We spray crops for a living, and from next season I want us flying our own battery spray drones instead of hiring tractors on wet ground. I need a multirotor with a liquid tank and a spray boom, 113 litres and 113 kg a load. The spray side runs at 4.5 bar, and at least 25 L/min has to reach the nozzles. One set of batteries must see out one tank sprayed flat out. Our truck chargers are for 66.6 V lithium packs, so stay on that voltage. One person changes packs by hand, so none over 16 kg. The pilot also needs to see what is left in the tank.

It travels between fields on a trailer: folded by hand without tools, it gets 1.3 m by 1.8 m of deck and 1.15 m of height. Our flying permit stops at 270 kg at take-off. If one motor quits over a full tank, it has to come down under control. It will land hard on stubble now and then, so assume 2 g with the tank full. Expect rain, dust, fertiliser and herbicide, with the electrics to IP55.

We'll build about 200 a year, and we pay for every repair ourselves. A mechanic should be able to change a broken arm beside the field with hand tools, and the parts that break most should be cheap. Aim for a build cost of 30,000 euros. How you make it, and who makes the parts, is up to you.

The designer's answer:

**What the brief sets**

I budget 112 kg dry with batteries, so 225 kg at take-off. Adding up the pieces points nearer 128 kg, or 241 kg, and I check against that too. The structure is sized for 1,130 N of thrust at each arm end. Four of those lift 225 kg at 4,520 / 2,207 = 2.05 g, about the same as the hard landing.

**1. Eight rotors on four arms**

- Four single rotors would each need 552 N just to hover. The motor and propeller I can fit give about 565 N, so nothing is left for climbing or for a failure.
- Eight rotors in a flat ring, each 1,576 mm across, need a ring radius of about 2.1 m and eight hinges.
- I stack two rotors on each arm, 1,192 mm from the centre. With one motor dead, its pod and the opposite one can give 400 N each. The other two pods then carry 782 N of their 1,130 N.
- The two rotors of a pod turn against each other. Each motor leans 3° so that its thrust adds to its own yaw torque: 24 + 296 × sin 3° × 1.192 = 42 N m.

**2. Arms that fold flat around the tank**

- Arms that only unplug would leave four loose 1 m pieces on the trailer. Mine fold about vertical pins, two by 147° and two by 120°. Folded, the machine takes about 1.16 × 1.57 m.
- The tubes are carbon fibre, 70 × 64 mm. At the frame's sleeve the moment is 1,130 N × 0.832 m = 940 N m, which gives 93 MPa. Aluminium of the same size would add about 2.6 kg.
- The 12 mm hinge pin carries 1,130 N × 0.581 m = 657 N m. Over the 90 mm between the ears that is about 7.3 kN, or 65 MPa in shear. Bending governs: 7.3 kN × 14 mm / 170 mm³ = 600 MPa, against over 1,000 MPa yield for the hardened pin.
- A lever latch holds the joint shut with 590 N × 0.128 m = 76 N m. The worst twist, with one motor dead and its partner at peak, is 42 + 565 × sin 3° × 0.581 = 59 N m. A sprung index pin is the second lock.

**3. Motors and blades**

| | Needed | Available |
|---|---|---|
| Torque, full-tank hover at 241 kg | about 24 N m | 24 N m rated, 42 N m peak |
| Axial load on the bearings | 565 N | two 6004 bearings, 5 kN static each |
| Latch moment | 59 N m | 76 N m |

- Direct drive leaves no gearbox to service. There is no continuous torque reserve with a full tank. The tank empties within minutes, but the windings' heat until then has still to be worked out, and may call for a larger motor.
- Blades break most, so they are moulded in glass-filled nylon instead of laid up in carbon. The cost aim decides this. They are solid, so I mould a spar first and the skin over it, which keeps each layer thin enough to avoid voids.
- Each blade pivots on a 10 mm shoulder screw held at both ends. At 2,350 rpm it pulls an estimated 7 kN, so 45 MPa in double shear and about 270 MPa in bending, against 450 MPa yield for A2-70.

**4. Power and packs**

- One 28 kg pack breaks the lifting limit. Two 14 kg packs in parallel meet it.
- Hover takes 24 N m × 183 rad/s × 8 / 66.6 V = 528 A before losses, at an estimated 1,750 rpm. Supplying 60 A per motor, 480 A in all, would fall 48 A short even without losses. I plan on 75 A per motor, 600 A in all, which is all that the packs give continuously.
- 60 Ah at 600 A lasts 6 minutes. At 30 L/min a tank lasts 113 / 30 = 3.8 minutes.

**5. A tank that weighs itself**

- The tank is rotomoulded HDPE with a 4.5 mm wall and a floor that falls to a central sump. It has a fill mouth at each end.
- A level switch alone only says "nearly empty". The tank therefore stands on four 100 kg load cells, and rubber stays hold it down.
- At 2 g each cell sees about 600 N of its 981 N. The front crossbar under them, 25 × 2 mm, sees about 77 MPa; the rear one also carries the pumps and sees somewhat more.

**6. Spray line**

- Four 14 L/min diaphragm pumps share one manifold. One large pump would end the day when it failed; three of four still have 42 L/min of rated capacity.
- Eight size 10 tips pass 3.8 L/min each at 2.8 bar, 30 L/min in all. That leaves 1.7 bar for the line.
- The booms are wet 20 × 1 mm tubes of 316 stainless, because fertiliser pits lesser grades. They fold up by 117° on swivels that carry the liquid.

**7. Landing gear**

Two bent 45 × 2 mm aluminium tubes make each side: a leg frame and a skid. A 2 g landing puts 1.2 kN on each foot, and at the foot bend 1.2 kN × 0.11 m gives about 47 MPa.

**Making, at 200 a year**

- Hinge halves, frame corners, motor bases, heat sinks, leg joints and saddles: investment cast A356. Milling them from solid would waste most of the block. Thick places need a feeder or a chill, so the knuckle is cored out between its cheeks. One corner casting serves all four corners.
- Frame beams: sawn 6063 box section. Pod body: its own 6063 extrusion, bored and slit.
- Legs and skids: 6061 tube, bent soft and then aged, with one bend radius of 110 mm throughout.
- Hub, bell, shaft and clamps: milled or turned. Hinge pin: 420 stainless, hardened and ground.
- Blades, hood and pod covers: injection moulded, with draft.
- Dock cover, tub, latch and board box: printed PA12. One of each per machine doesn't pay for moulds.
- Tray, bus plates, hub plates, windows and gaskets: laser cut.
- Booms and crossbars: sawn tube. Swivel halves: investment cast 316.
- Battery guides, tank necks, sump cap and manifold: cut from plastic bar or pipe.
- Bought: carbon tubes, motor sets, controllers, packs, pumps, valves, sensors, hoses and nozzles.

**Cables and hoses**

- Arm leads run inside the beams and tubes. A loose coil in the outer tube pays out as the arm folds.
- Each motor's supply plugs into a gasketed tub between the packs.
- A 19 mm suction hose joins sump and strainer. Two 12 mm hoses feed the booms from behind the legs.

**Assembly**

1. Join beams and corners, then add battery guides and leg clamps.
2. Lower in the dock, then fit avionics tray and hood.
3. Build tank, crossbars, pumps, legs and booms as one group, and clamp it under the frame.
4. Build the arms, clamp them into the corners and plug them in.
5. Check each motor's direction on a bench supply, then fit blades and packs.

**Service**

To change an arm, lift out the packs, pull two plugs, undo one locating screw and two clamp screws, and draw the arm out with its leads. With the leg clamps and tank stays undone and the pins driven out, the front tees slide down, the legs draw out and the tank comes off.

**Check against the brief**

| Target | Verdict |
|---|---|
| 113 L and 113 kg | missed until the tank has baffles, as no liquid flies before then; 113 kg is in the take-off weight; the tank's fill is to be tested with them in |
| 25 L/min at the nozzles, 4.5 bar | 30 L/min by the tips' rating; to be tested |
| Packs outlast a tank | 6 against 3.8 minutes on paper; to be tested |
| 66.6 V; packs up to 16 kg | met, 14 kg each; the stronger packs still to be found must keep to it |
| Contents shown to the pilot | load cells fitted; hose drag on the reading to be tested |
| Folded 1.3 × 1.8 × 1.15 m, no tools | met, about 1.16 × 1.57 × 1.0 m |
| 270 kg at take-off | met on either estimate, 225 or 241 kg; to be weighed |
| One motor out | thrust suffices, but the packs give it for 30 s at most, less after a climb, so stronger ones are needed; control to be tested with the current cap working |
| 2 g landing | tubes hold on paper, 47 and 77 MPa against about 240 MPa yield; cells only if they share fairly evenly, as two alone would see 1.2 kN each: the worst share is to be worked out, and may need 200 kg cells; castings and tank to be tested |
| IP55 | sealed units and gasketed boxes, to be tested; the motors are open, so their windings are coated with epoxy, also to be tested; that hoses, paint and the lesser steels resist fertiliser and herbicide isn't shown, and needs soak tests |
| Arm change in the field | met, hand tools only |
| 30,000 euros | not costed, nor are spare blades and arms; both need a priced parts list; served by moulded blades, shared castings and printed covers |

**Weak spots that stay open**

- At full thrust the packs would give 42 × 246 × 8 / 66.6 = 1,240 A before losses, against 1,200 A allowed for 30 s. If their protection trips, the aircraft falls, so the flight controller caps the motors at 1,000 A in all and gives up climb before attitude. With 13 A for pumps and electronics, one pack can carry 600 / 1,013 = 59% of the load before it reaches its limit. After 20 s above 600 A the aircraft may hover or descend, but not climb.
- Full-tank hover is planned at all the 600 A the packs give continuously, so an uneven pair puts one of them over its 300 A. Pumps and electronics add their 13 A, so even an even pair gives 307 A each until the first 3.5 kg are sprayed, which takes 7 s. The hover current and each pack's share have to be measured on a test stand first. With one motor dead, hover takes about 9% more, some 660 A, so the aircraft has to be down within 30 s, or within 10 s if the motor dies at the end of a 20 s climb. The packs must therefore be ones that give more than 340 A each continuously, still within 16 kg; I have yet to find them.
- Current rises with thrust to the power of 1.5, so under the cap usable thrust is estimated at only (1,000 / 600)^(2/3) = 1.4 times the heavier weight. The motors alone would reach 1.8.
- A part load can slosh and upset the aircraft, so carrying liquid safely is missed. The tank must get baffles, proved in part-load flights. Their shape, how they get into a moulded tank with 156 mm mouths and what holds them to its 4.5 mm wall have still to be worked out. They take a little room, so the fill test has to be done with them in. It shouldn't be stored full, because its wall could creep.
- The blade tips stand about 939 mm high, over my nominal height of 889 mm, which has to be corrected.
- There is no stop button on the aircraft; the remote stops the motors, and the packs' own switches cut the power. Those are out of reach while the blades turn, so a second stop that works without the remote must be added.

The model that follows doesn't have the baffles, the second stop or the stronger packs yet. I won't sign the aircraft off to fly at all until it has the second stop and the stronger packs, the cap is set in its flight controller and the test stand has shown what hover draws from each pack, nor with liquid aboard until the baffles are in.

design.py (build123d, millimetres) builds the pieces and their assembly, and ends with product, the parts list, where each made piece names the folder of its shop programs. Its other words: bodies: what moves as one, the first standing still; joins: how the copies of a body hold; joints: a tree, each at 0 in the pose drawn; stops: copies that meet at the end of a range; followers: pushed along until they touch; springs: their two ends; cables: drawn only; order: each copy with the way it comes from, and how far; show: about six seconds of the product at work; carries: the load of its use; yearly: how many are made in a year; spec: the ratings, loads, sizes and flows of such a product; drives: what moves each axis; tools: tool points with their payload; balances: it walks, flies, swims or balances. Part 1 of 5:

FILE: design.py
"""ATLAS: a spray drone with four folding arms, eight coaxial rotors, a 113 L tank and a folding boom."""
import functools
import math

from build123d import *


# Layout. The nose points to -y. An arm's own frame has X outward, Y toward its hinge pin and Z along that pin.
ARM_Z = 714
ROTOR_R = 1192
MOTOR_TILT = 3
LOWER_TURN = 2.5
TUBE_D, TUBE_WALL = 70, 3
INNER_TUBE = (272, 580)
OUTER_TUBE = (640, 1217)
GLUE_GAP, GLUE_PORT = 0.1, (514, 3)
LOCATOR_END, LOCATOR_SEAT, LOCATOR_SIZE = 24, 41.5, (6, 8, 4)  # a dog-point screw near each end of each arm tube: thread, length, point

# Frame
BEAM_H, BEAM_WALL = 90, 4
SIDE_X, SIDE_END = (185, 230), 168
CROSS_Y, CROSS_END = (140, 170), 140
TONGUE_PLAY, TONGUE_FLANGE, CROSS_FLANGE = 0.25, 9, 16
SIDE_TONGUE_END, CROSS_TONGUE_END = 68, 88
SIDE_TOP_SCREWS = [(217, 136), (200, 78)]
SIDE_FACE_SCREWS = [(150, 25), (150, -25), (97, 0)]
CROSS_SCREWS_X = (98, 126)
CROSS_WINDOW, WINDOW_R = (92, 50), 8
CORNER_FACE = (SIDE_X[1] + SIDE_END) / math.sqrt(2)
SLEEVE_D, SLEEVE_END, SLEEVE_LUG_Y, SLEEVE_LUG_H, SLEEVE_SLIT = 81, 360, -47, 10, 4
SLEEVE_SCREWS_X = (329, 349)
SLEEVE_LUG_TOP, SLIT_START = -54, 310
CABLE_BORE = 63

# Batteries and their dock; heights count from the arm axes
PACK_X, PACK_HALF, PACK_Z, PACK_HEAD_X = (58, 174), 137, (-200, 110), 180
PACK_LID_X, PACK_WINDOW_Z = 122, (58, 78)
GUIDE_X, GUIDE_W, GUIDE_T, GUIDE_L, GUIDE_R = 116, 50, 8, 188, 5
GUIDE_SINK = 0.5  # screw heads under the sliding face
GUIDE_LEAD, GUIDE_CHAMFER, GROOVE_FLARE = (6, 12), 4, (6, 20)  # lead-ins: across and along
KEY_RAIL = (183, 45)
DECK = BEAM_H / 2
DOCK_HALF, COVER_T, DOCK_WINDOW = 56, 4, (9, 41, 1.5)
COVER_RIB = (3.5, 25)
COVER_SCREWS = (36, 155)
SOCKET_X, SOCKET_HALF, SOCKET_Z = (17, 45), 52, (20, 62)
SOCKET_EAR_Y, SOCKET_STUD, POST_D, POST_SLEEVE = 60, (31, 22), 16, 20
BUS_SIZE, BUS_T, PLUG_H = (92, 150), 2.5, 35
ARM_PLUG, PLUG_PITCH, PLUG_NOSE, PLUG_BODY = (22, 62), 13, (9, 26), (12.6, 30, 20)
TUB_HALF, TUB_END, TUB_Z, TUB_T, TUB_LIP, TUB_SCREWS = 52, 87, (-29, 43), 2.5, 2, (44, 96)
SEAL_FOAM, ENTRY_D, ENTRY_BORE, TUB_ENTRY = 3, 12, 7.2, (10, 27)  # gaskets and cable entries of the sealed boxes
LATCH_Y, LATCH_R, LEDGE_Z = 99, 30, 62
STRIP_SIZE, STRIP_HOLES_Y, STRIP_Z = (28, 110), 50, 41
STRIP_INSERT_L = 4  # short, so that the cover stays shut over its blind holes
STRIP_PLUS, STRIP_MINUS, STRIP_PUMPS, STRIP_AUXILIARY = (-9, 50), (8, 42), (2.5, 22), (2.5, -26)  # where its leads end

# Hood and avionics; heights count from the arm axes
HOOD_PLAN = [(103, -261), (166, -221), (189, -196), (189, -143.7)]
HOOD_Z, HOOD_WALL, HOOD_BEVEL, HOOD_CHIN = (-111, 108), 2.5, 11, 152
HOOD_DRAFT = 0.6
DOME_BASE, DOME_TOP, DOME_Z = (65, -248, -165), (46, -231, -181), 154
HOOD_SCREWS, HOOD_STANDOFF = (118, 75), (7.1, 4, 25)
TRAY_T, TRAY_BEND_R, TRAY_HALF, TRAY_SHELF_Z = 2, 2, 128, 92
TRAY_SCREWS, FLOOR_Z = [(x, z) for x in (70, -70) for z in (30, 8)], -85
BOARD_SIZE, BOARD_HOLES, BOARD_T, BOARD_AT = (90, 60), (40, 25), 1.6, (66, -41)
BOARD_SUPPLY, BOARD_CAN, BOARD_TANK = (-32, -13), (-28, 12), (0, 22)  # its sockets
BOX_ROOM, BOX_DEPTH, BOX_SCREWS, STANDOFF_L = (47, 32), 26, (55, 22), 8
GIMBAL_X, GIMBAL_Y, GIMBAL_DROP, GIMBAL_SCREW = -76, -208, 44, 22

# Arm hinge
PIN_AT, PIN_D = (611, 58), 12
FOLD, FOLD_SECOND = 147, 120
SOCKET_X0, SOCKET_X1, KNUCKLE_X0, KNUCKLE_X1 = 492, 720, 604, 737
MOUTH_R, EAR_T, EAR_ROOT, RIB_T, RIB_Y, HINGE_H, BOSS_H = 45, 6.5, 512, 3.5, 21, 58, 60
BUSH_D, BUSH_L, BUSH_FLANGE = 14, 11, (20, 1)
CAST_PLAY = 0.4  # between faces that stay as cast
KNUCKLE_H = MOUTH_R - BUSH_FLANGE[1] - CAST_PLAY
CHEEK_T, CHEEK_ROOT = BUSH_L + 2, 28  # the knuckle's cheeks carry the bushes; the pocket between them follows the barrel to their roots
LEVER_AT, LEVER_L, LEVER_H, LEVER_OPEN = (729, -67), 144, 22, 65
LEVER_BACK, LEVER_WEB, LEVER_RELIEF = -17, 4, 2
LEVER_PIN_D, ROLLER_D, ROLLER_L, ROLLER_ON_LEVER = 6, 12, 31.5, (-54, -5)
HOOK_X, HOOK_HALF, KEEPER_Y = (683, 710), 10, -70
KEEPER_D, KEEPER_L, KEEPER_NOSE, KEEPER_LIFT = 10, 12, 7, 0.8
KEEPER_SPRING, ADJUSTER = (12.5, 6.2, 6.4), (14, 1.25, 8)  # eight DIN 2093 A 12.5 in series, 8 long when free: 590 N as fitted
PLUNGER_THREAD, PLUNGER_PIN, PLUNGER_STROKE = (12, 1.5, 11.5), (7, 19), 7  # index plunger: its pin's diameter and reach below its seat
LOCK_R, LOCK_ANGLE, LOCK_BOSS, LOCK_HOLE = 26, 4, 19, 7.2

# Pod; X counts from the motor axes
POD_X, POD_HALF, POD_H, POD_FLAT = (-78, 76), 68, 57, 50
POD_COVER_SCREW, POD_COVER_T, COVER_EDGE_SCREW = 41, 9, 69.5
POD_PINCH_X, POD_PINCH_Y, POD_LUG_H, POD_SLIT, POD_ROOF = (-56, -16), -45, 10, 4, 3
SINK_H, SINK_FLANGE, SINK_TUB, SINK_CROWN = 46, 74, 86, 100
SINK_SCREWS = [(x, z) for x in (-71, 69) for z in (-38, 38)]
SINK_BAND, FIN_PITCH, LAMP_X = (-5, 25), 6, 60
PHASE_Y, PHASE_HOLE, STATOR_LEAD_D, LEAD_D = 37, (39, 22), 20, 8  # three 16 mm2 leads

# Motor and propeller; heights count along the motor's axis from the arm's
MOTOR_D, BELL_D, FOOT_SIZE, MOTOR_SCREW = 164, 186, 96, 32
BASE_PLATE_Z, RING_Z, BELL_Z = (85, 89), (97, 134), (143, 147)
STATOR_D, STATOR_BORE, STATOR_Z, AIR_GAP, RING_BORE = 152, 110, (101, 129), 0.6, 158
BEARING_SIZE, BEARING_Z, TOWER_Z = (20, 42, 12), (74, 116), (71, 132)  # 6004
JOURNAL_D, BEARING_SEAT = BEARING_SIZE[0] + 0.01, BEARING_SIZE[1] - 0.02  # k6 and N7
CLIP_GROOVE = (44.5, 1.85)  # DIN 472 for a 42 mm bore
SHAFT_FLANGE, PILOT_D, PILOT_L, HUB_SCREW = (46, 7.5), 12, 31, 12
BELL_SCREW, SERVICE_HOLE = 17, (48, 18)
BELL_SLOTS, BELL_SLOT_W = 24, 16
HUB_WINDOW, PLATE_WINDOW = (23, 10), (9, (21, 37))
BLADE_PIVOT, HUB_W, HUB_TOP, EYE_R, EYE_T, SHOULDER = 52, 44, 160.5, 21, 11.7, (10, 25)
EYE_BUSH, EYE_RELIEF, EYE_DRAFT, SHOULDER_SEAT = (16, 10.05, 10), 0.8, 1.5, 5
WASHER_T, SHIM_T = 2, 0.5
DISC_SPRING, DISC_GAP = (20, 10.2, 0.5), 0.8  # DIN 2093 C 20, 1.15 high when free: 200 N as fitted
BLADE_Z = HUB_TOP + WASHER_T + EYE_T / 2
RISER_TOP = BLADE_Z + EYE_T / 2 + SHIM_T + DISC_GAP
PLATE_TOP = HUB_TOP - SHOULDER_SEAT + SHOULDER[1]
TRAIL_T = 0.9  # a blunt trailing edge
# Blade rows: radius, leading edge, trailing edge, height of the chord's middle, pitch angle, thickness, camber.
# The blade is solid, 12 to 15 % thick and thickest at a fifth of its chord, which puts its mass and twist axis close behind the lift:
# it is free of flutter and divergence to 3,000 rpm even when the nylon is moist. At 2,350 rpm it pulls 7 kN, 19 MPa in its root.
BLADE_ROWS = [(72, 19.5, -19.5, -0.2, 0, 11, 0), (84, 21, -22, -0.6, 3, 11.5, 0.6), (102, 23, -27, -1.3, 10, 12, 2), (125, 26, -33, -2.2, 16, 12.5, 3.4),
              (155, 29, -42, -2.6, 19, 12.5, 4.6), (195, 31, -50, -2.2, 19, 12.5, 4.9), (245, 31, -51, -0.5, 17.5, 12, 4.6), (305, 30, -49, 1, 15.5, 11.4, 4.1),
              (375, 28, -45, 4, 13.5, 10.6, 3.6), (450, 26, -41, 8, 11.5, 9.4, 3.1), (525, 23, -38, 11, 10, 8.2, 2.8), (595, 20, -35, 14, 9, 7, 2.5),
              (655, 15, -34, 16, 8, 5.8, 2.2), (705, 8, -34, 16, 7, 4.4, 1.8), (750, 0, -35, 14, 6.5, 3.2, 1.4), (788, -8, -37, 11, 6, 2.4, 1)]
NECK_BLEND = (72, 150)  # the neck's oval turns into the aerofoil between these radii
# A blade is moulded in two shots of the same nylon, so that no layer is over 4.5 thick and no void forms: first a spar, then the skin round it.
SPAR_SHARE, SPAR_RIM, SPAR_FROM = 0.34, 3, 3.8  # its share of the thickness, the skin at its edges, and the blade's thickness where it ends
SPAR_FACETS, SPAR_GATE = (0, 0.25, 0.65, 0.9, 1), (1.8, 2.4)

# Landing gear
LEG_D, LEG_WALL, LEG_BEND_R = 45, 2, 110
LEG_TOP, LEG_LEAN, LEG_SPLAY = (207.5, 634), 12.5, 21.5
BAR_D, BAR_WALL, BAR_Y, BAR_Z = 25, 2, 328, 319
SKID_HUMP, SKID_RISE = 123, 45
TEE_D, TEE_L, TEE_GAP, TEE_PIN, BRANCH_D, BRANCH_L, BAR_PIN_X = 54, 128, 18, 31, 33, 76, 222
CLAMP_Y, CLAMP_W, CLAMP_SCREWS_X, CLAMP_SPLIT = 97, 20, (-28, 32), 0.5
LEG_DROP = (LEG_TOP[1] - BAR_Z) / math.cos(math.radians(LEG_LEAN))
TEE_X = LEG_TOP[0] + LEG_DROP * math.sin(math.radians(LEG_LEAN))
TEE_SKEW = math.asin(math.sin(math.radians(LEG_LEAN)) * math.cos(math.radians(LEG_SPLAY)))
FRONT_BAR_END = 244

# Tank
TANK_WALL = 4.5
TANK_TOP_Z, TANK_EDGE_Z, SUMP_Z, SUMP_R = 553, (238, 262), 175, 58
TANK_TOP_PLAN = [(0, 192), (130, 188), (260, 171), (390, 146), (450, 114), (475, 58), (480, 0)]
TANK_LOW_PLAN = [(0, 250), (130, 246), (260, 220), (390, 164), (452, 118), (477, 58), (482, 0)]
NOSE_Z, NOSE_BOTTOM, NOSE_TOP, TROUGH_HALF = 356, (216, 371), (192, 296), 256
DECK_CROWN = (503, 490)
NECK_X, NECK_D, NECK_TOP, NECK_MOUTH, NECK_PITCH = 368, 186, 574, 156, 3
NECK_SPIGOT, NECK_LAND = 8, (174, 1.5)  # the spigot counts over the mouth's diameter
DRAIN_D, DRAIN_Z, DRAIN_MOUTH, DRAIN_PITCH = 96, 159, 74, 2
GROOVE_W, GROOVE_R, GROOVE_Z, GROOVE_SLOPE = 46, 2100, 489, 40
CAP_D, CAP_SKIRT, CAP_WALL, CAP_GRIP, GASKET_T = 204, 19, 3, 8, 2.8
VENT_Y, VENT_D = 68, 8
FOAM_T = 4
SADDLE_X, SADDLE_L, SADDLE_D, SADDLE_TOP, CELL_H = 123, 64, 32, 21, 7
PAD_SIZE, PAD_T, PAD_SCREWS, PAD_GROOVE = (77, 64, 26), 6, (24, 22), 32  # the pad's reach under the tank
BOSS_FLANGE, BOSS_SPIGOT, TANK_INSERT = (30, 3), (20, 20), (10, 15)
STAY_Y, STAY_EAR, STAY_HOLE, STAY_SLEEVE, STAY_LIP = -27, (26, 4), 18, 12, 1.5

# Spray system
SUMP_CAP_D, SUMP_CAP_Z, SUMP_PORT_X = 110, (150, 172), 30
SUMP_FLUTES, SUMP_FLUTE_D, SUMP_FLUTE_R = 12, 12, 58
G12, G34 = (20.96, 1.814), (26.44, 1.814)  # ISO 228 pipe threads: diameter, pitch
MANIFOLD_HALF, MANIFOLD_Y, MANIFOLD_Z = 162, (284, 343), (176, 206)
SUCTION_Y, PUMP_X, PUMP_BOLT, PUMP_AXIS, PUMP_FOOT, PUMP_PORT = 299, 123, 30, 31, 7, 12
BOLT_Y = (SUCTION_Y + BAR_Y) / 2
HANGER_X, HANGER_T, JUNCTION_Z, RADAR_SCREW = 57, 10, 255, 24
OUTLET_Z, HOSE_D, HOSE_BORE, HOSE_Y, BARB_L = 136, 25, 19, (18, 208), 22
VALVE_D, VALVE_PLUG, VALVE_PORT = 30, 24, 15
METER_TOP, FEED_Y, FEED_Z, FEED_HOSE, TAIL_START = 284, 380, 294, (18, 12), 12
BOOM_PIVOT_X, BOOM_END_X, BOOM_D, BOOM_WALL, BOOM_FOLD = 492, 1285, 20, 1, 117
SWIVEL_R, SWIVEL_T, SWIVEL_NECK, SWIVEL_PIN_D = 16, 18, 11, 14
SWIVEL_RELIEF, SWIVEL_FACE_D, SWIVEL_GAP, WAVE_GAP = 0.6, 28, 0.03, 0.7
SWIVEL_START, SWIVEL_FLOOR, SWIVEL_END = 27, 33, 58
INLET_R, INLET_Z, INLET_THREAD, ELBOW_R, SWIVEL_PIN_X = 26, -7.5, (10, 1), 37, 46
BOOM_LOCK, BOOM_LOCK_SEAT, BOOM_LOCK_EAR = (21, -22), 12.6, 8
NOZZLES_X = [575 + 232 * k for k in range(4)]
NOZZLE_Z = (-10, -22, -35, -69, -87, -95)

UP, DOWN = (0, 0, 1), (0, 0, -1)
ADD, CUT, KEEP = Mode.ADD, Mode.SUBTRACT, Mode.INTERSECT
PITCH = {3: 0.5, 4: 0.7, 5: 0.8, 6: 1, 8: 1.25, 10: 1.5}
CLEAR = {3: 3.4, 4: 4.5, 5: 5.5, 6: 6.6, 8: 9}


# ---------------------------------------------------------------- features

def sin(degrees):
    return math.sin(math.radians(degrees))


def cos(degrees):
    return math.cos(math.radians(degrees))


def tan(degrees):
    return math.tan(math.radians(degrees))


def both(half):
    return -half, half


def four(x, y):
    return [(x, y), (-x, y), (-x, -y), (x, -y)]


def outline(corners):
    """A face through corners (u, v), or (u, v, radius) where they are rounded."""
    points, spans = [Vector(*c[:2]) for c in corners], []
    for k, corner in enumerate(corners):
        back, on = ((points[(k + step) % len(points)] - points[k]).normalized() for step in (-1, 1))
        radius, half = corner[2] if len(corner) > 2 else 0, back.get_angle(on) / 2
        reach = radius / tan(half)
        spans.append([points[k] + back * reach, points[k] + (back + on).normalized() * (radius / sin(half) - radius), points[k] + on * reach] if radius else [points[k]])
    edges = []
    for span, following in zip(spans, spans[1:] + spans[:1]):
        if len(span) > 1:
            edges.append(Edge.make_three_point_arc(*span))
        if (following[0] - span[-1]).length > 1e-6:
            edges.append(Edge.make_line(span[-1], following[0]))
    face = Face(Wire(edges))
    return face if face.normal_at().Z > 0 else -face


def oblong(u, v, radius=0):
    return outline([(u[0], v[0], radius), (u[1], v[0], radius), (u[1], v[1], radius), (u[0], v[1], radius)])


def mirrored(corners):
    """The corners of a right half, and those of the left half after them."""
    return [*corners, *((-c[0], *c[1:]) for c in reversed(corners))]


ALONG_X, ALONG_Z = Plane.YZ, Plane.XY
ALONG_Y = Plane((0, 0, 0), x_dir=(0, 0, 1), z_dir=(0, 1, 0))  # u is z, v is x


def prism(face, span, plane=ALONG_Z, mode=ADD):
    """Extrudes a face, or a list of corners, between two heights over a plane."""
    face = outline(face) if isinstance(face, list) else face
    return extrude(plane.offset(span[0]) * face, span[1] - span[0], dir=plane.z_dir, mode=mode)


def taper(*levels, plane=ALONG_Z, mode=ADD):
    """A ruled loft through (height, face) levels."""
    return loft([plane.offset(h) * (outline(f) if isinstance(f, list) else f) for h, f in levels], ruled=True, mode=mode)


def block(x, y, z, radius=0, mode=ADD):
    return prism(oblong(sorted(x), sorted(y), radius), sorted(z), mode=mode)


def rod(at, along, d, length, mode=ADD):
    return add(Solid.make_cylinder(d / 2, length, Plane(at, z_dir=along)), mode=mode)


def spun(profile, at=(0, 0, 0), along=UP, mode=ADD):
    """Revolves (radius, height) corners about an axis."""
    return add(Plane(at, z_dir=along) * Solid.revolve(Plane.XZ * outline(profile), 360, Axis.Z), mode=mode)


def ring(outer, bore, span, at=(0, 0, 0), along=UP, mode=ADD):
    return spun([(bore / 2, span[0]), (outer / 2, span[0]), (outer / 2, span[1]), (bore / 2, span[1])], at, along, mode)


def hole(at, along, d, depth, **more):
    """One drilled hole; depth is that of the full diameter."""
    return dict(at=list(at), along=list(along), d=d, depth=depth, **more)


def tapped(at, along, size, length, pitch=None):
    """A hole that is threaded over length, with room for the tap's lead."""
    lead = pitch or PITCH[size]
    return hole(at, along, round(size - lead, 1), length + 2 * lead, tap=size, tap_depth=length, **({"pitch": pitch} if pitch else {}))


def drill(holes):
    for h in holes:
        r, wide, length = h["d"] / 2, h.get("tap", h.get("ream", h["d"])) / 2, h.get("tap_depth", h["depth"])
        sink = h.get("countersink", 0) / 2
        mouth = [(sink, -0.5), (sink, 0), (wide, sink - wide)] if sink else [(wide, -0.5)]
        step = [(r, length)] * (wide > r) + [(r, h["depth"])] * (h["depth"] > length)
        spun([(0, -0.5), *mouth, (wide, length), *step, (0, h["depth"] + r / tan(59))], h["at"], h["along"], CUT)


def bent_path(start, heading, moves):
    """A plane path from (straight, turn to the left) moves, with bends of the leg's radius."""
    point, edges = Vector(*start), []
    for feed, turn in moves:
        way = Vector(cos(heading), sin(heading))
        edges.append(Edge.make_line(point, point := point + way * feed))
        if turn:
            centre = point + Vector(-way.Y, way.X) * math.copysign(LEG_BEND_R, turn)
            stops = [centre + (point - centre).rotate(Axis.Z, turn * f) for f in (0, 0.5, 1)]
            edges.append(Edge.make_three_point_arc(*stops))
            point, heading = stops[-1], heading + turn
    return Wire(edges)


def pipe(path, outer, bore):
    with BuildSketch(Plane(path @ 0, z_dir=path % 0)) as section:
        Circle(outer / 2)
        Circle(bore / 2, mode=CUT)
    return sweep(section.sketch, path)


# ---------------------------------------------------------------- standard parts

def hexagon(across_flats):
    return outline([(across_flats / 2 / cos(30) * cos(a), across_flats / 2 / cos(30) * sin(a)) for a in range(0, 360, 60)])


@functools.cache
def make_screw(kind, size, length):
    """ISO 4762 cap, ISO 7380 button or ISO 10642 countersunk socket screw."""
    r = size / 2
    if kind == "ISO4762":
        head, top, key = {3: 2.75, 4: 3.5, 5: 4.25, 6: 5, 8: 6.5}[size], size, {3: 2.5, 4: 3, 5: 4, 6: 5, 8: 6}[size]
        crown = [(r, 0), (head, 0), (head, 0.9 * top), (head - 0.1 * top, top)]
    elif kind == "ISO7380":
        head, top, key = {3: 2.85, 4: 3.8, 5: 4.75, 6: 5.25, 8: 7}[size], 0.55 * size, {3: 2, 4: 2.5, 5: 3, 6: 4, 8: 5}[size]
        crown = [(r, 0), (head, 0), (head, 0.15 * top), (0.9 * head, 0.4 * top), (0.62 * key, top)]
    else:
        head, top, key = 1.12 * size, 0, {4: 2.5, 5: 3}[size]
        crown = [(r, r - head), (head, 0)]
    with BuildPart() as screw:
        spun([(0, -length), (r - 0.5, -length), (r, 0.5 - length), *crown, (0, top)])
        prism(hexagon(key), (top - 0.35 * size, top), mode=CUT)
    return screw.part


def make_lock_nut(size):
    """ISO 7040."""
    flats, body, top = {5: (8, 4.7, 6.3), 10: (16, 8.4, 11.4)}[size]
    with BuildPart() as nut:
        prism(hexagon(flats), (0, body))
        rod((0, 0, body), UP, 0.9 * flats, top - body)
        rod((0, 0, 0), UP, size, top, CUT)
    return nut.part


def make_sleeve(outer, bore, length):
    """Any plain ring on z = 0: a washer, spring pin, bearing ring or stock tube."""
    with BuildPart() as sleeve:
        ring(outer, bore, (0, length))
    return sleeve.part


def make_insert(outer, size, length):
    """A heat-set insert, below z = 0."""
    with BuildPart() as insert:
        ring(outer, size, (-length, 0))
    return insert.part


def make_grommet(panel_hole, bore, grip):
    """A flange, a neck for a panel from z = 0 to grip, and a lip that is pushed through."""
    r = panel_hole / 2
    with BuildPart() as grommet:
        spun([(bore / 2, -1.5), (r + 2, -1.5), (r + 2, 0), (r, 0), (r, grip), (r + 0.8, grip), (r - 0.4, grip + 1.5), (bore / 2, grip + 1.5)])
    return grommet.part


def make_disc_spring():
    outer, bore, t = DISC_SPRING
    with BuildPart() as spring:
        spun([(bore / 2, DISC_GAP - t), (outer / 2, -0.2), (outer / 2, t - 0.2), (bore / 2, DISC_GAP)])
    return spring.part


def make_dowel(d, length):
    with BuildPart() as dowel:
        spun([(0, 0), (d / 2 - 0.6, 0), (d / 2, 0.6), (d / 2, length - 0.6), (d / 2 - 0.6, length), (0, length)])
    return dowel.part


def make_set_screw(size, length, point=0):
    """Headless, below z = 0; ISO 4028 if it has a dog point, which is half its size long."""
    r, end = size / 2, -length
    tip = [(point / 2 - 0.3, end), (point / 2, end + 0.3), (point / 2, end + r), (r, end + r)] if point else [(r - 0.8, end), (r, end + 0.8)]
    with BuildPart() as screw:
        spun([(0, end), *tip, (r, 0), (0, 0)])
        prism(hexagon(size // 2), (-size / 3, 0), mode=CUT)
    return screw.part


def make_plunger_body():
    """The fixed part of an index plunger, with its origin under the collar."""
    size, _, length = PLUNGER_THREAD
    with BuildPart() as body:
        prism(hexagon(size + 2), (0, 3))
        rod((0, 0, 0), DOWN, size, length)
        rod((0, 0, -length), UP, PLUNGER_PIN[0] + 0.06, length + 3, CUT)
    return body.part


def make_plunger_pin():
    """Its hardened pin and knob; the spring lies inside the unit."""
    d, reach = PLUNGER_PIN
    with BuildPart() as pin:
        spun([(0, -reach), (d / 2 - 0.8, -reach), (d / 2, 0.8 - reach), (d / 2, 3), (7, 3), (11, 6), (11, 9, 1.5), (0, 9)])
    return pin.part


def make_o_ring(bore, cord):
    with BuildPart() as seal:
        Torus((bore + cord) / 2, cord / 2)
    return seal.part


# ---------------------------------------------------------------- motor and propeller

MOTOR_SCREWS = four(MOTOR_SCREW, MOTOR_SCREW)
HUB_SCREWS = four(HUB_SCREW, HUB_SCREW)
STATOR_SEAT = STATOR_BORE - 0.06
CLIP_Z = BEARING_Z[1] + BEARING_SIZE[2]
FLANGE_Z = BELL_Z[0] - SHAFT_FLANGE[1]
SPIGOT_Z = RING_Z[1] - 3
TOWER_LIP_D = 36


@functools.cache
def motor_base_casting(stock=0.8):
    """Foot, plate, stator seat and bearing tower, with stock on the faces that are cut."""
    low, high = BASE_PLATE_Z
    with BuildPart() as base:
        with BuildSketch(Plane.XY.offset(low)) as foot:
            Rectangle(FOOT_SIZE, FOOT_SIZE)
            RectangleRounded(FOOT_SIZE - 6, FOOT_SIZE - 6, 17, mode=CUT)
            with PolarLocations(53.5, 4, 45):
                SlotOverall(30, 14)
            RectangleRounded(FOOT_SIZE, FOOT_SIZE, 20, mode=KEEP)
        extrude(foot.sketch, POD_H - stock - low)
        for turn in (45, 135, 225, 315):
            prism(oblong((52, 70), both(4.5), 4), (POD_H - 2, POD_H + 15), ALONG_Z.rotated((0, 0, turn)), CUT)
        spun([(20, low), (MOTOR_D / 2, low), (MOTOR_D / 2, high + 4), (MOTOR_D / 2 - 3, high + 4), (MOTOR_D / 2 - 3, high), (20, high)])
        for k in range(12):
            prism(oblong((MOTOR_D / 2 - 5, MOTOR_D), both(9)), (high + 0.5, high + 5), ALONG_Z.rotated((0, 0, 30 * k)), CUT)
        seat = STATOR_SEAT / 2
        spun([(seat - 3.5, high), (seat + 2.5, high), (seat + 2.5, STATOR_Z[0] + stock), (seat + stock, STATOR_Z[0] + stock), (seat + stock, STATOR_Z[1]),
              (seat - 3.5, STATOR_Z[1])])
        rod((0, 0, TOWER_Z[0]), UP, BEARING_SIZE[1] + 9, TOWER_Z[1] - TOWER_Z[0])
        for turn in (0, 180):
            prism(oblong((24, seat - 2), both(1.5)), (high, STATOR_Z[1] - 12), ALONG_Z.rotated((0, 0, turn)))
        rod((0, 0, TOWER_Z[0]), UP, TOWER_LIP_D, 70, CUT)
        rod((0, 0, BEARING_Z[0] + stock), UP, BEARING_SEAT - 2 * stock, 70, CUT)
        rod((0, PHASE_Y, low), UP, STATOR_LEAD_D, high - low, CUT)
    return base.part


def make_motor_base():
    bore, top = BEARING_SEAT / 2, TOWER_Z[1]
    with BuildPart() as base:
        add(motor_base_casting(0))
        ring(CLIP_GROOVE[0], 30, (CLIP_Z, CLIP_Z + CLIP_GROOVE[1]), mode=CUT)
        spun([(0, top - 0.5), (bore, top - 0.5), (bore + 0.5, top), (0, top)], mode=CUT)
        for x, y in MOTOR_SCREWS:
            rod((x, y, POD_H), UP, CLEAR[6], BASE_PLATE_Z[1] - POD_H, CUT)
    return base.part


def make_stator():
    """Thirty-six wound teeth on a yoke, and the terminal block of the three phases."""
    low, high = STATOR_Z
    with BuildPart() as stator:
        ring(STATOR_D, STATOR_BORE, STATOR_Z)
        with BuildSketch(Plane.XY.offset(low)) as slots:
            with PolarLocations(STATOR_D / 2, 36):
                Rectangle(4, 2.4)
        extrude(slots.sketch, high - low, mode=CUT)
        for span in ((low - 5, low), (high, high + 5)):
            ring(STATOR_D - 8, STATOR_BORE + 9, span)
        block(both(9), (PHASE_Y - 9, STATOR_BORE / 2 + 6), (high + 0.5, high + 6))
    return stator.part


def make_magnet_ring():
    """A steel ring with forty-two magnets; its flange shrouds the bell's fan slots."""
    inside = STATOR_D / 2 + AIR_GAP
    with BuildPart() as rotor:
        ring(MOTOR_D, RING_BORE, RING_Z)
        ring(RING_BORE, 2 * inside, STATOR_Z)
        ring(BELL_D - 2, RING_BORE, (RING_Z[1] - 1.2, RING_Z[1]))
        with BuildSketch(Plane.XY.offset(STATOR_Z[0])) as gaps:
            with PolarLocations(inside, 42):
                Rectangle(4, 1.6)
        extrude(gaps.sketch, STATOR_Z[1] - STATOR_Z[0], mode=CUT)
        for a in range(15, 360, 30):
            rod((MOTOR_D / 2 * cos(a), MOTOR_D / 2 * sin(a), RING_Z[1] - 7), (-cos(a), -sin(a), 0), 3, 1, CUT)
    return rotor.part


SPACER_SIZE = (BEARING_SIZE[1] - 0.1, 37, BEARING_Z[1] - BEARING_Z[0] - BEARING_SIZE[2])


def make_bearing_spacer():
    return make_sleeve(*SPACER_SIZE)


INNER_SPACER_SIZE = (26, BEARING_SIZE[0] + 0.2, SPACER_SIZE[2])


def make_inner_spacer():
    """It backs the upper inner ring while the shaft is pressed in, and the retainer then clamps both rings through it."""
    return make_sleeve(*INNER_SPACER_SIZE)


def make_circlip():
    """DIN 472, 42 x 1.75."""
    with BuildPart() as clip:
        ring(CLIP_GROOVE[0], 36.5, (0, 1.75))
        block((0, 30), both(3), (0, 2), mode=CUT)
    return clip.part


SHAFT_END, PILOT_TOP = BEARING_Z[0] + 0.3, BELL_Z[0] + PILOT_L
SHAFT_PROFILE = [(JOURNAL_D / 2 - 0.6, SHAFT_END), (JOURNAL_D / 2, SHAFT_END + 0.6), (JOURNAL_D / 2, CLIP_Z), (13, CLIP_Z), (13, FLANGE_Z),
                 (SHAFT_FLANGE[0] / 2, FLANGE_Z), (SHAFT_FLANGE[0] / 2, BELL_Z[0]), (PILOT_D / 2 - 0.02, BELL_Z[0]), (PILOT_D / 2 - 0.02, PILOT_TOP - 1),
                 (PILOT_D / 2 - 1.02, PILOT_TOP)]
SHAFT_RELIEF = (BEARING_SIZE[0] - 0.2, (BEARING_Z[0] + BEARING_SIZE[2] + 1, BEARING_Z[1] - 1))
BELL_SCREWS = [(0, y) for y in both(BELL_SCREW)]
SHAFT_THREAD = tapped((0, 0, SHAFT_END), UP, 8, 16)
SHAFT_HOLES = [tapped((x, y, BELL_Z[0]), DOWN, size, SHAFT_FLANGE[1] + 2) for size, places in ((6, HUB_SCREWS), (4, BELL_SCREWS)) for x, y in places]


def make_motor_shaft():
    """Its pilot is longer than the stator, so that it guides the bell before the magnets pull."""
    with BuildPart() as shaft:
        spun([(0, SHAFT_END), *SHAFT_PROFILE, (0, PILOT_TOP)])
        ring(JOURNAL_D + 1, *SHAFT_RELIEF, mode=CUT)
        drill([SHAFT_THREAD, *SHAFT_HOLES])
    return shaft.part


RETAINER_SIZE = (26, CLEAR[8], 4)


def make_shaft_retainer():
    return make_sleeve(*RETAINER_SIZE)


BELL_DISH_R, BELL_SPIGOT_R = 75, RING_BORE / 2 - 0.03
BELL_PROFILE = [(BELL_SPIGOT_R - 0.4, SPIGOT_Z), (BELL_SPIGOT_R, SPIGOT_Z + 0.4), (BELL_SPIGOT_R, RING_Z[1]), (BELL_D / 2 - 1, RING_Z[1]), (BELL_D / 2, RING_Z[1] + 1),
                (BELL_D / 2, BELL_Z[1] - 1), (BELL_D / 2 - 1, BELL_Z[1])]


BELL_HOLES = [*(hole((x, y, BELL_Z[1]), DOWN, CLEAR[4], 5, countersink=9.4) for x, y in BELL_SCREWS),
              *(hole((0, y, BELL_Z[1]), DOWN, SERVICE_HOLE[1], 5) for y in both(SERVICE_HOLE[0]))]


def make_motor_bell():
    """The slots in its rim make it a radial fan. Two holes under the hub turn over the motor's screws, so that it comes off whole."""
    with BuildPart() as bell:
        spun([(PILOT_D / 2, BELL_Z[0]), (BELL_DISH_R, BELL_Z[0]), (BELL_DISH_R, SPIGOT_Z), *BELL_PROFILE, (PILOT_D / 2, BELL_Z[1])])
        with BuildSketch(Plane.XY.offset(SPIGOT_Z)) as cuts:
            with PolarLocations(MOTOR_D / 2, BELL_SLOTS):
                Rectangle(30, BELL_SLOT_W)
        extrude(cuts.sketch, BELL_Z[0] - SPIGOT_Z, mode=CUT)
        for x, y in HUB_SCREWS:
            rod((x, y, BELL_Z[0]), UP, CLEAR[6], 5, CUT)
        drill(BELL_HOLES)
    return bell.part


def hub_outline():
    """A bar with round ends, waisted between the pivots."""
    end, half = BLADE_PIVOT + HUB_W / 2, HUB_W / 2
    right = [(half, -end, half), (half, -44, 14), (half - 3, -35, 14), (half - 3, 35, 14), (half, 44, 14), (half, end, half)]
    return outline(mirrored(right))


RISER_HALF = BLADE_PIVOT - EYE_R
SHOULDER_BORE = SHOULDER[0] + 0.02
HUB_CROSS_HOLES = [hole((-HUB_W / 2, y, HUB_TOP + 3), (1, 0, 0), HUB_WINDOW[1], HUB_W) for y in both(HUB_WINDOW[0])]


def make_propeller_hub():
    """The riser's ends stop the blades at a quarter turn. Each blade bolt's shank stands in a bore here, as it does in the plate."""
    with BuildPart() as hub:
        prism(hub_outline(), (BELL_Z[1], RISER_TOP))
        for side in (1, -1):
            block(both(HUB_W), (side * RISER_HALF, side * 90), (HUB_TOP, RISER_TOP), mode=CUT)
            rod((0, side * BLADE_PIVOT, BELL_Z[1]), UP, 8, 20, CUT)
            rod((0, side * BLADE_PIVOT, HUB_TOP), DOWN, SHOULDER_BORE, SHOULDER_SEAT, CUT)
        for x, y in HUB_SCREWS:
            rod((x, y, BELL_Z[1]), UP, CLEAR[6], 30, CUT)
        rod((0, 0, BELL_Z[1]), UP, PILOT_D, 30, CUT)
        drill(HUB_CROSS_HOLES)
    return hub.part


PLATE_CUTS = [(x, y, CLEAR[6]) for x, y in HUB_SCREWS]
PLATE_WINDOWS = [oblong(both(PLATE_WINDOW[0]), sorted(side * y for y in PLATE_WINDOW[1]), 5) for side in (1, -1)]
PLATE_HOLES = [hole((0, y, PLATE_TOP), DOWN, SHOULDER[0] - 0.2, 7, ream=SHOULDER_BORE) for y in both(BLADE_PIVOT)]


def make_hub_plate():
    with BuildPart() as plate:
        prism(hub_outline(), (RISER_TOP, PLATE_TOP))
        for x, y, d in PLATE_CUTS:
            rod((x, y, RISER_TOP), UP, d, 10, CUT)
        for window in PLATE_WINDOWS:
            prism(window, (RISER_TOP, PLATE_TOP), mode=CUT)
        drill(PLATE_HOLES)
    return plate.part


SHOULDER_THREAD = (8, 13)


def make_shoulder_screw(length):
    """ISO 7379 with a 10 mm shoulder; its origin is under the head."""
    d, (size, thread), head, high = SHOULDER[0], SHOULDER_THREAD, 16, 7
    with BuildPart() as screw:
        spun([(0, -length - thread), (size / 2, -length - thread), (size / 2, -length), (d / 2 - 0.02, -length), (d / 2 - 0.02, 0), (head / 2, 0), (head / 2, high - 0.6),
              (head / 2 - 0.6, high), (0, high)])
        prism(hexagon(d / 2), (high - 4, high), mode=CUT)
    return screw.part


def blade_half(row, along):
    radius, *_, thick, _ = row
    full = max(0, min(1, (NECK_BLEND[1] - radius) / (NECK_BLEND[1] - NECK_BLEND[0])))
    oval, foil = (4 * along * (1 - along)) ** 0.4, 3.5 * along ** 2 * math.sqrt(1 - along)
    return (thick - TRAIL_T / 3) / 2 * (full * oval + (1 - full) * foil) + TRAIL_T / 2 * (1 - along)


def blade_point(row, along, side, hand):
    """A point of a section, from the trailing edge (0) to the leading edge (1), on the back (1), the mean line (0) or the face (-1)."""
    radius, lead, trail, height, pitch, _, camber = row
    y = trail + (lead - trail) * along
    mean = height + (y - (lead + trail) / 2) * tan(pitch) + 4 * camber * along * (1 - along)
    return Vector(radius - BLADE_PIVOT, hand * y, mean + side * blade_half(row, along))


def spar_row(row):
    """The spar's section lies on the mean line of the blade's."""
    radius, lead, trail, _, _, thick, camber = row
    rim = SPAR_RIM / (lead - trail)
    start = next(along for along in (rim + k / 200 for k in range(200)) if 2 * blade_half(row, along) >= SPAR_FROM)
    back, front = (blade_point(row, along, 0, 1) for along in (start, 1 - rim))
    pitch = math.degrees(math.atan2(front.Z - back.Z, front.Y - back.Y))
    return radius, front.Y, back.Y, (back.Z + front.Z) / 2, pitch, SPAR_SHARE * thick, camber * (1 - rim - start) ** 2


SPAR_ROWS = [spar_row(row) for row in BLADE_ROWS if row[5] > SPAR_FROM]


def blade_skin(row, side, hand):
    return Wire([Edge.make_spline([blade_point(row, sin(9 * k), side, hand) for k in range(11)], parameters=list(range(11)))])


def spar_skin(row, side, hand):
    return Wire.make_polygon([blade_point(row, along, side, hand) for along in SPAR_FACETS], close=False)


def eye_plan(less, rim):
    back, front = EYE_R - less - rim, EYE_R + 1 - less - rim / 2
    return outline([(EYE_RELIEF - back, -back, back - 0.3), (front, -back, 4), (front, back, 4), (EYE_RELIEF - back, back, back - 0.3)])

def blade_eye(thick=EYE_T, rim=0):
    """Round toward the hub, with two corners that meet the riser; a bush spreads the bolt's load."""
    draft = thick / 2 * tan(EYE_DRAFT)
    with BuildPart() as eye:
        taper((-thick / 2, eye_plan(draft, rim)), (0, eye_plan(0, rim)), (thick / 2, eye_plan(draft, rim)))
        rod((0, 0, -EYE_T), UP, EYE_BUSH[0] - 0.1, 2 * EYE_T, CUT)
    return eye.part


def spar_eye():
    return blade_eye(round(SPAR_SHARE * EYE_T), SPAR_RIM)


def blade_section(skin, row, hand):
    back, face = (skin(row, side, hand) for side in (1, -1))
    return Face(Wire([*back.edges(), *face.edges(), Edge.make_line(*(blade_point(row, 0, side, hand) for side in (-1, 1)))]))


@functools.cache
def make_spar(hand):
    with BuildPart() as spar:
        loft([blade_section(spar_skin, row, hand) for row in SPAR_ROWS], ruled=True)
        add(spar_eye())
    return spar.part


def spar_as_moulded(hand):
    """With the scar that its gate leaves behind the eye."""
    back = EYE_RELIEF + SPAR_RIM - EYE_R
    with BuildPart() as spar:
        add(make_spar(hand))
        block((back - 0.12, back + 0.5), *(both(size / 2 + 0.02) for size in SPAR_GATE))
    return spar.part


@functools.cache
def make_blade(hand):
    """Along +X from its pivot, lifting toward +Z; hand 1 turns counter-clockwise seen from above, -1 clockwise."""
    with BuildPart() as blade:
        loft([blade_section(blade_skin, row, hand) for row in BLADE_ROWS])
        add(blade_eye())
        add(spar_as_moulded(hand), mode=CUT)
    return blade.part


def make_spar_ccw():
    return make_spar(1)


def make_spar_cw():
    return make_spar(-1)


def make_blade_ccw():
    return make_blade(1)


def make_blade_cw():
    return make_blade(-1)


# ---------------------------------------------------------------- pod

def pod_top(y):
    """Both motor faces of the pod lean toward its outer side."""
    return POD_H + y * tan(MOTOR_TILT)


def pod_octagon(grow=0, radius=0):
    top = [(POD_HALF + grow, 43), (POD_FLAT, pod_top(POD_FLAT) + grow), (-POD_FLAT, pod_top(-POD_FLAT) + grow), (-POD_HALF - grow, 43)]
    return outline([(y, z, radius) for y, z in top] + [(y, -z, radius) for y, z in reversed(top)])


POD_BORE, POD_BORE_RAW = TUBE_D + 0.04, TUBE_D - 0.8
POD_SEAT_END = OUTER_TUBE[1] - ROTOR_R
POD_NOTCH_H, POD_NOTCH_R, POD_NOTCH_X, POD_LUG_Y = 20, 5, POD_SEAT_END + 4, -52


@functools.cache
def pod_section():
    """The extruded profile: a clamp ring, four webs with screw lands, and two roofs with skirts. Its inside is."""
    with BuildSketch() as section:
        add(pod_octagon(0, 1))
        roof = [(POD_HALF - 6, 31), (POD_HALF - 6, 43), (POD_FLAT - 1, pod_top(POD_FLAT) - POD_ROOF), (1 - POD_FLAT, pod_top(-POD_FLAT) - POD_ROOF), (6 - POD_HALF, 43),
                (6 - POD_HALF, 31)]
        add(outline([(80, 31), *roof, (-80, 31), (-80, -31), *((y, -z) for y, z in reversed(roof)), (80, -31)]), mode=CUT)
        for a, b in four(1, 1):
            web = [(30, 18), (34, 16), (34, 36), (POD_COVER_SCREW + 4.5, 37, 3), (POD_COVER_SCREW + 4.5, 45, 2), (37.5, 47), (37.5, 53), (26.5, 53), (26.5, 40), (30, 36)]
            add(outline([(a * c[0], b * (c[1] if c[1] < 50 else pod_top(a * c[0]) - POD_ROOF / 2), *c[2:]) for c in web]))
        Circle(TUBE_D / 2 + 3.5)
        add(oblong((POD_LUG_Y, -30), both(POD_LUG_H), 1))
        add(oblong((30, LOCATOR_SEAT), both(6), 1))
        Circle(POD_BORE_RAW / 2, mode=CUT)
    return section.sketch.faces()[0]


def motor_seat(side):
    """Where a motor stands on a pod: side 1 on its +Z face, -1 on the other."""
    return Pos(0, 0, side * POD_H) * Rot(MOTOR_TILT if side > 0 else 180 - MOTOR_TILT, 0, 0) * Pos(0, 0, -POD_H)


def on_motor(side, x, y):
    seat = Plane(motor_seat(side))
    return tuple(seat.from_local_coords((x, y, POD_H))), tuple(-seat.z_dir)


def locator_hole(at, along):
    return tapped(at, along, LOCATOR_SIZE[0], LOCATOR_SEAT - TUBE_D / 2 + 2.5)


POD_HOLES = [
    locator_hole((POD_SEAT_END - LOCATOR_END, LOCATOR_SEAT, 0), (0, -1, 0)),
    *(tapped(*on_motor(side, x, y), 6, 15) for side in (1, -1) for x, y in MOTOR_SCREWS),
    *(hole(*on_motor(side, 0, PHASE_HOLE[0]), PHASE_HOLE[1], 21) for side in (1, -1)),
    *(hole((x, POD_PINCH_Y, pod_top(POD_PINCH_Y)), DOWN, 11, 22) for x in POD_PINCH_X),
    *(hole((x, POD_PINCH_Y, POD_LUG_H), DOWN, CLEAR[6], POD_LUG_H - 1) for x in POD_PINCH_X),
    *(tapped((x, POD_PINCH_Y, -POD_SLIT / 2), DOWN, 6, POD_LUG_H) for x in POD_PINCH_X),
    *(tapped((x, side * POD_HALF, z), (0, -side, 0), 4, 7.5) for side in (1, -1) for x, z in SINK_SCREWS),
    *(tapped((x, y, z), (way, 0, 0), 4, 10) for x, way in zip(POD_X, (1, -1)) for y, z in four(POD_COVER_SCREW, POD_COVER_SCREW)),
]


def make_pod_body():
    with BuildPart() as pod:
        prism(pod_section(), POD_X, ALONG_X)
        spun([(0, POD_X[0]), (POD_BORE / 2 + 0.6, POD_X[0]), (POD_BORE / 2, POD_X[0] + 0.6), (POD_BORE / 2, POD_SEAT_END), (0, POD_SEAT_END)], along=(1, 0, 0), mode=CUT)
        prism(oblong(both(POD_NOTCH_H), (POD_NOTCH_X, POD_X[1] + 20), POD_NOTCH_R), both(60), ALONG_Y, CUT)
        block(POD_X, (POD_LUG_Y, -30), both(POD_SLIT / 2), mode=CUT)
        drill(POD_HOLES)
    return pod.part


def cover_outline(less):
    a, b = POD_HALF + 4 - less, POD_H + 1 - less
    return outline([(y * s, z * t, 4) for s, t, order in ((1, 1, 1), (-1, 1, -1), (-1, -1, 1), (1, -1, -1)) for y, z in ((a, b - 17), (a - 21, b))[::order]])


def make_pod_end_cover():
    """A bevelled octagon with a round groove, and on each side three gills and a screw into the heat sink; it lies on z = 0."""
    with BuildPart() as cover:
        taper((0, cover_outline(0)), (4, cover_outline(0.1)), (POD_COVER_T, cover_outline(5)))
        taper((0, cover_outline(2.5)), (3, cover_outline(2.7)), (POD_COVER_T - 2.5, cover_outline(6.2)), mode=CUT)
        for x, y in four(POD_COVER_SCREW, POD_COVER_SCREW):
            spun([(0, 0), (4.4, 0), (4.6, POD_COVER_T - 2), (0, POD_COVER_T - 2)], (x, y, 0))
            spun([(0, 0), (2.25, 0), (2.4, POD_COVER_T), (0, POD_COVER_T)], (x, y, 0), mode=CUT)
        for x in both(COVER_EDGE_SCREW):
            spun([(0, 0), (3.7, 0), (3.5, POD_COVER_T), (0, POD_COVER_T)], (x, 0, 0))
            spun([(0, 0), (1.7, 0), (1.85, POD_COVER_T), (0, POD_COVER_T)], (x, 0, 0), mode=CUT)
        spun([(31, POD_COVER_T), (31.5, POD_COVER_T - 0.8), (33.5, POD_COVER_T - 0.8), (34, POD_COVER_T)], mode=CUT)
        for side in (1, -1):
            for y in (-24, 0, 24):
                gill = lambda g: [(side * (56 - g), y - 5 - g), (side * (62 + g), y - 9 - g), (side * (62 + g), y + 5 + g), (side * (56 - g), y + 9 + g)]
                taper((POD_COVER_T - 2.5, gill(0)), (POD_COVER_T, gill(0.15)), mode=CUT)
    return cover.part


COLLAR_T = 3


def make_pod_collar():
    """Closes the pod round the tube; it lies on z = 0."""
    with BuildPart() as collar:
        taper((0, cover_outline(2)), (COLLAR_T, cover_outline(2.1)))
        spun([(30, COLLAR_T), (39, COLLAR_T), (38.2, COLLAR_T + 0.8), (37.8, 15), (30, 15)])
        spun([(0, 0), (TUBE_D / 2 + 0.5, 0), (TUBE_D / 2 + 0.2, 15), (0, 15)], mode=CUT)
        for x, y in four(POD_COVER_SCREW, POD_COVER_SCREW):
            rod((x, y, 0), UP, CLEAR[4], COLLAR_T, CUT)
    return collar.part


SINK_FINS = [SINK_BAND[0] - FIN_PITCH * (k + 0.8) for k in range(10)] + [SINK_BAND[1] + FIN_PITCH * (k + 0.8) for k in range(4)]
SINK_ROOM = (-62, 47)
WINDOW_T, WINDOW_Z = 1.5, -16
SINK_HOLES = [*(hole((x, POD_HALF, z), (0, 1, 0), CLEAR[4], SINK_FLANGE - POD_HALF + 0.5) for x, z in SINK_SCREWS),
              hole((LAMP_X, POD_HALF, 0), (0, 1, 0), 6, SINK_FLANGE - POD_HALF + 0.5), tapped((POD_X[1], COVER_EDGE_SCREW, 0), (-1, 0, 0), 3, 8),
              hole((sum(SINK_BAND) / 2, SINK_CROWN, WINDOW_Z), (0, -1, 0), 10, 3.5)]  # the controller's status light shines through this one


@functools.cache
def heat_sink_casting():
    """A finned tub for one speed controller, crowned toward its plain band."""
    def rib(x, half, top):
        side = lambda less, w: oblong(both(SINK_H - less), (x - w, x + w))
        taper((SINK_FLANGE, side(1.5, half + 0.3)), (top - 9, side(3, half)), (top, side(13, half - 0.2)), plane=ALONG_Y)

    middle = sum(SINK_BAND) / 2
    with BuildPart() as sink:
        prism(oblong(both(SINK_H), POD_X, 6), (POD_HALF, SINK_FLANGE), ALONG_Y)
        block((POD_X[1] - 11, POD_X[1]), (COVER_EDGE_SCREW - 4.5, POD_HALF), both(4.5))
        taper((SINK_FLANGE, oblong(both(SINK_H - 6), (SINK_ROOM[0] - 3, SINK_ROOM[1] + 3), 3)),
              (SINK_TUB, oblong(both(SINK_H - 8), (SINK_ROOM[0] - 2.5, SINK_ROOM[1] + 2.5), 3)), plane=ALONG_Y)
        for x in SINK_FINS:
            rib(x, 1, SINK_CROWN - 1 - abs(x - middle) / 11)
        rib(middle, (SINK_BAND[1] - SINK_BAND[0]) / 2 - 0.3, SINK_CROWN)
        taper((POD_HALF, oblong(both(SINK_H - 9), SINK_ROOM, 3)), (SINK_TUB - 3, oblong(both(SINK_H - 11), (SINK_ROOM[0] + 0.5, SINK_ROOM[1] - 0.5), 3)),
              plane=ALONG_Y, mode=CUT)
        taper((SINK_TUB - 3, oblong(both(32), (middle - 11.5, middle + 11.5), 3)), (SINK_CROWN - 3, oblong(both(30), (middle - 11, middle + 11), 3)),
              plane=ALONG_Y, mode=CUT)
    return sink.part


def make_heat_sink():
    with BuildPart() as sink:
        add(heat_sink_casting())
        drill(SINK_HOLES)
    return sink.part


WINDOW_CORNERS = mirrored([(11, -17, 2), (13.5, 0, 30), (11, 17, 2)])


def make_status_window():
    with BuildPart() as window:
        prism(WINDOW_CORNERS, (0, WINDOW_T))
    return window.part


ESC_FRONT, ESC_INNER = 28, 54


def make_speed_controller():
    """A potted module with its phase terminals on top and its supply plugs in front."""
    with BuildPart() as unit:
        block((SINK_ROOM[0] + 4, ESC_FRONT), (ESC_INNER, SINK_TUB - 3), both(29))
        block(both(9), (PHASE_Y - 1, ESC_INNER), (18, 29))
    return unit.part


def make_navigation_lamp():
    with BuildPart() as lamp:
        taper((SINK_FLANGE, oblong(both(27), (LAMP_X - 7.5, LAMP_X + 7.5), 4)), (SINK_FLANGE + 17, oblong(both(24), (LAMP_X - 7, LAMP_X + 6), 4)), plane=ALONG_Y)
        for z in both(19):
            rod((LAMP_X - 0.5, SINK_FLANGE + 17, z), (0, -1, 0), 4, 1, CUT)
        rod((LAMP_X, POD_HALF, 0), (0, 1, 0), 5.9, SINK_FLANGE - POD_HALF)
    return lamp.part


# ---------------------------------------------------------------- arm hinge

SEAT_D = TUBE_D + 2 * GLUE_GAP
MOUTH_X = INNER_TUBE[1] + 5
SOCKET_FLAT = MOUTH_R + 3.5
ROLLER_AT = (LEVER_AT[0] + ROLLER_ON_LEVER[0], LEVER_AT[1] + ROLLER_ON_LEVER[1])
KEEPER_X = ROLLER_AT[0] + ROLLER_D / 2
LOCK_AT = (PIN_AT[0] + LOCK_R * cos(LOCK_ANGLE), PIN_AT[1] + LOCK_R * sin(LOCK_ANGLE))
LOCK_SEAT = HINGE_H - 1
# Each tube's two locating screws: how far out, and on which side of the arm
INNER_LOCATORS = [(INNER_TUBE[0] + LOCATOR_END, -1), (INNER_TUBE[1] - LOCATOR_END, -1)]
OUTER_LOCATORS = [(OUTER_TUBE[0] + LOCATOR_END, -1), (OUTER_TUBE[1] - LOCATOR_END, 1)]
KNUCKLE_R = 17
KNUCKLE_BACK = [(PIN_AT[0] + 30, PIN_AT[1] + KNUCKLE_R), (KNUCKLE_X1, 44)]


def make_arm_tube(span, locators):
    """Its slots set the roll of hinge and pod, and keep both from turning or pulling off."""
    with BuildPart() as tube:
        ring(TUBE_D, TUBE_D - 2 * TUBE_WALL, span, along=(1, 0, 0))
        for x, side in locators:
            half = LOCATOR_SIZE[2] / 2 + 0.03
            prism(oblong(both(half), (x - half - 0.5, x + half + 0.5), half - 0.01), sorted((0, side * TUBE_D)), ALONG_Y, CUT)
    return tube.part


def about(centre, degrees, point):
    """A plane point turned counter-clockwise about a centre."""
    u, v = point[0] - centre[0], point[1] - centre[1]
    return centre[0] + u * cos(degrees) - v * sin(degrees), centre[1] + u * sin(degrees) + v * cos(degrees)


def hinge_octagon(half, back, flat=RIB_Y + RIB_T / 2):
    return [(back, -half), (back, half), (-flat, half), (-half, flat), (-half, -flat), (-flat, -half)]


def strip(a, b, width):
    """The corners of a rib from a to b."""
    n = Vector(a[1] - b[1], b[0] - a[0]).normalized() * width / 2
    return [(a[0] + n.X, a[1] + n.Y), (a[0] - n.X, a[1] - n.Y), (b[0] - n.X, b[1] - n.Y), (b[0] + n.X, b[1] + n.Y)]


@functools.cache
def socket_ribs():
    """Hoops, stringers and diagonals, up to the hinge's eight-sided envelope."""
    with BuildPart() as ribs:
        for x in (535, KNUCKLE_X0):
            block((x - RIB_T / 2, x + RIB_T / 2), (-70, 30), both(70))
        block((SOCKET_X1 - 7, SOCKET_X1), (-70, 30), both(70))
        for side in (1, -1):
            block((SOCKET_X0, SOCKET_X1), (side * RIB_Y - RIB_T / 2, side * RIB_Y + RIB_T / 2), both(70))
            block((SOCKET_X0, SOCKET_X1), (-70, -20), (side * RIB_Y - RIB_T / 2, side * RIB_Y + RIB_T / 2))
            prism(strip((KNUCKLE_X0, -52), (SOCKET_X1 - 4, -RIB_Y - 1), RIB_T), sorted((side * RIB_Y, side * 70)))
        taper(*((x, hinge_octagon(h, 26)) for x, h in ((SOCKET_X0, 47), (535, 53), (KNUCKLE_X0 - RIB_T / 2, HINGE_H), (SOCKET_X1, HINGE_H))), plane=ALONG_X, mode=KEEP)
    return ribs.part


def hook_outline():
    """The block that holds the latch's keeper, its springs and their adjuster."""
    (front, back), edge = HOOK_X, KEEPER_Y - HOOK_HALF + 0.5
    return [(front - 6, -44), (front, -58), (front, edge + 2), (front + 2, edge), (back, edge), (back, -44)]


def tube_seat(mouth, floor, stock):
    """The corners of a glue seat along X, from its chamfered mouth to its floor; stock is what the boring head takes."""
    r, way = SEAT_D / 2, math.copysign(1, floor - mouth)
    return [(0, mouth), (r + 0.8, mouth), (r - stock, mouth + way * (0.8 + stock)), (r - stock, floor - way * stock)]
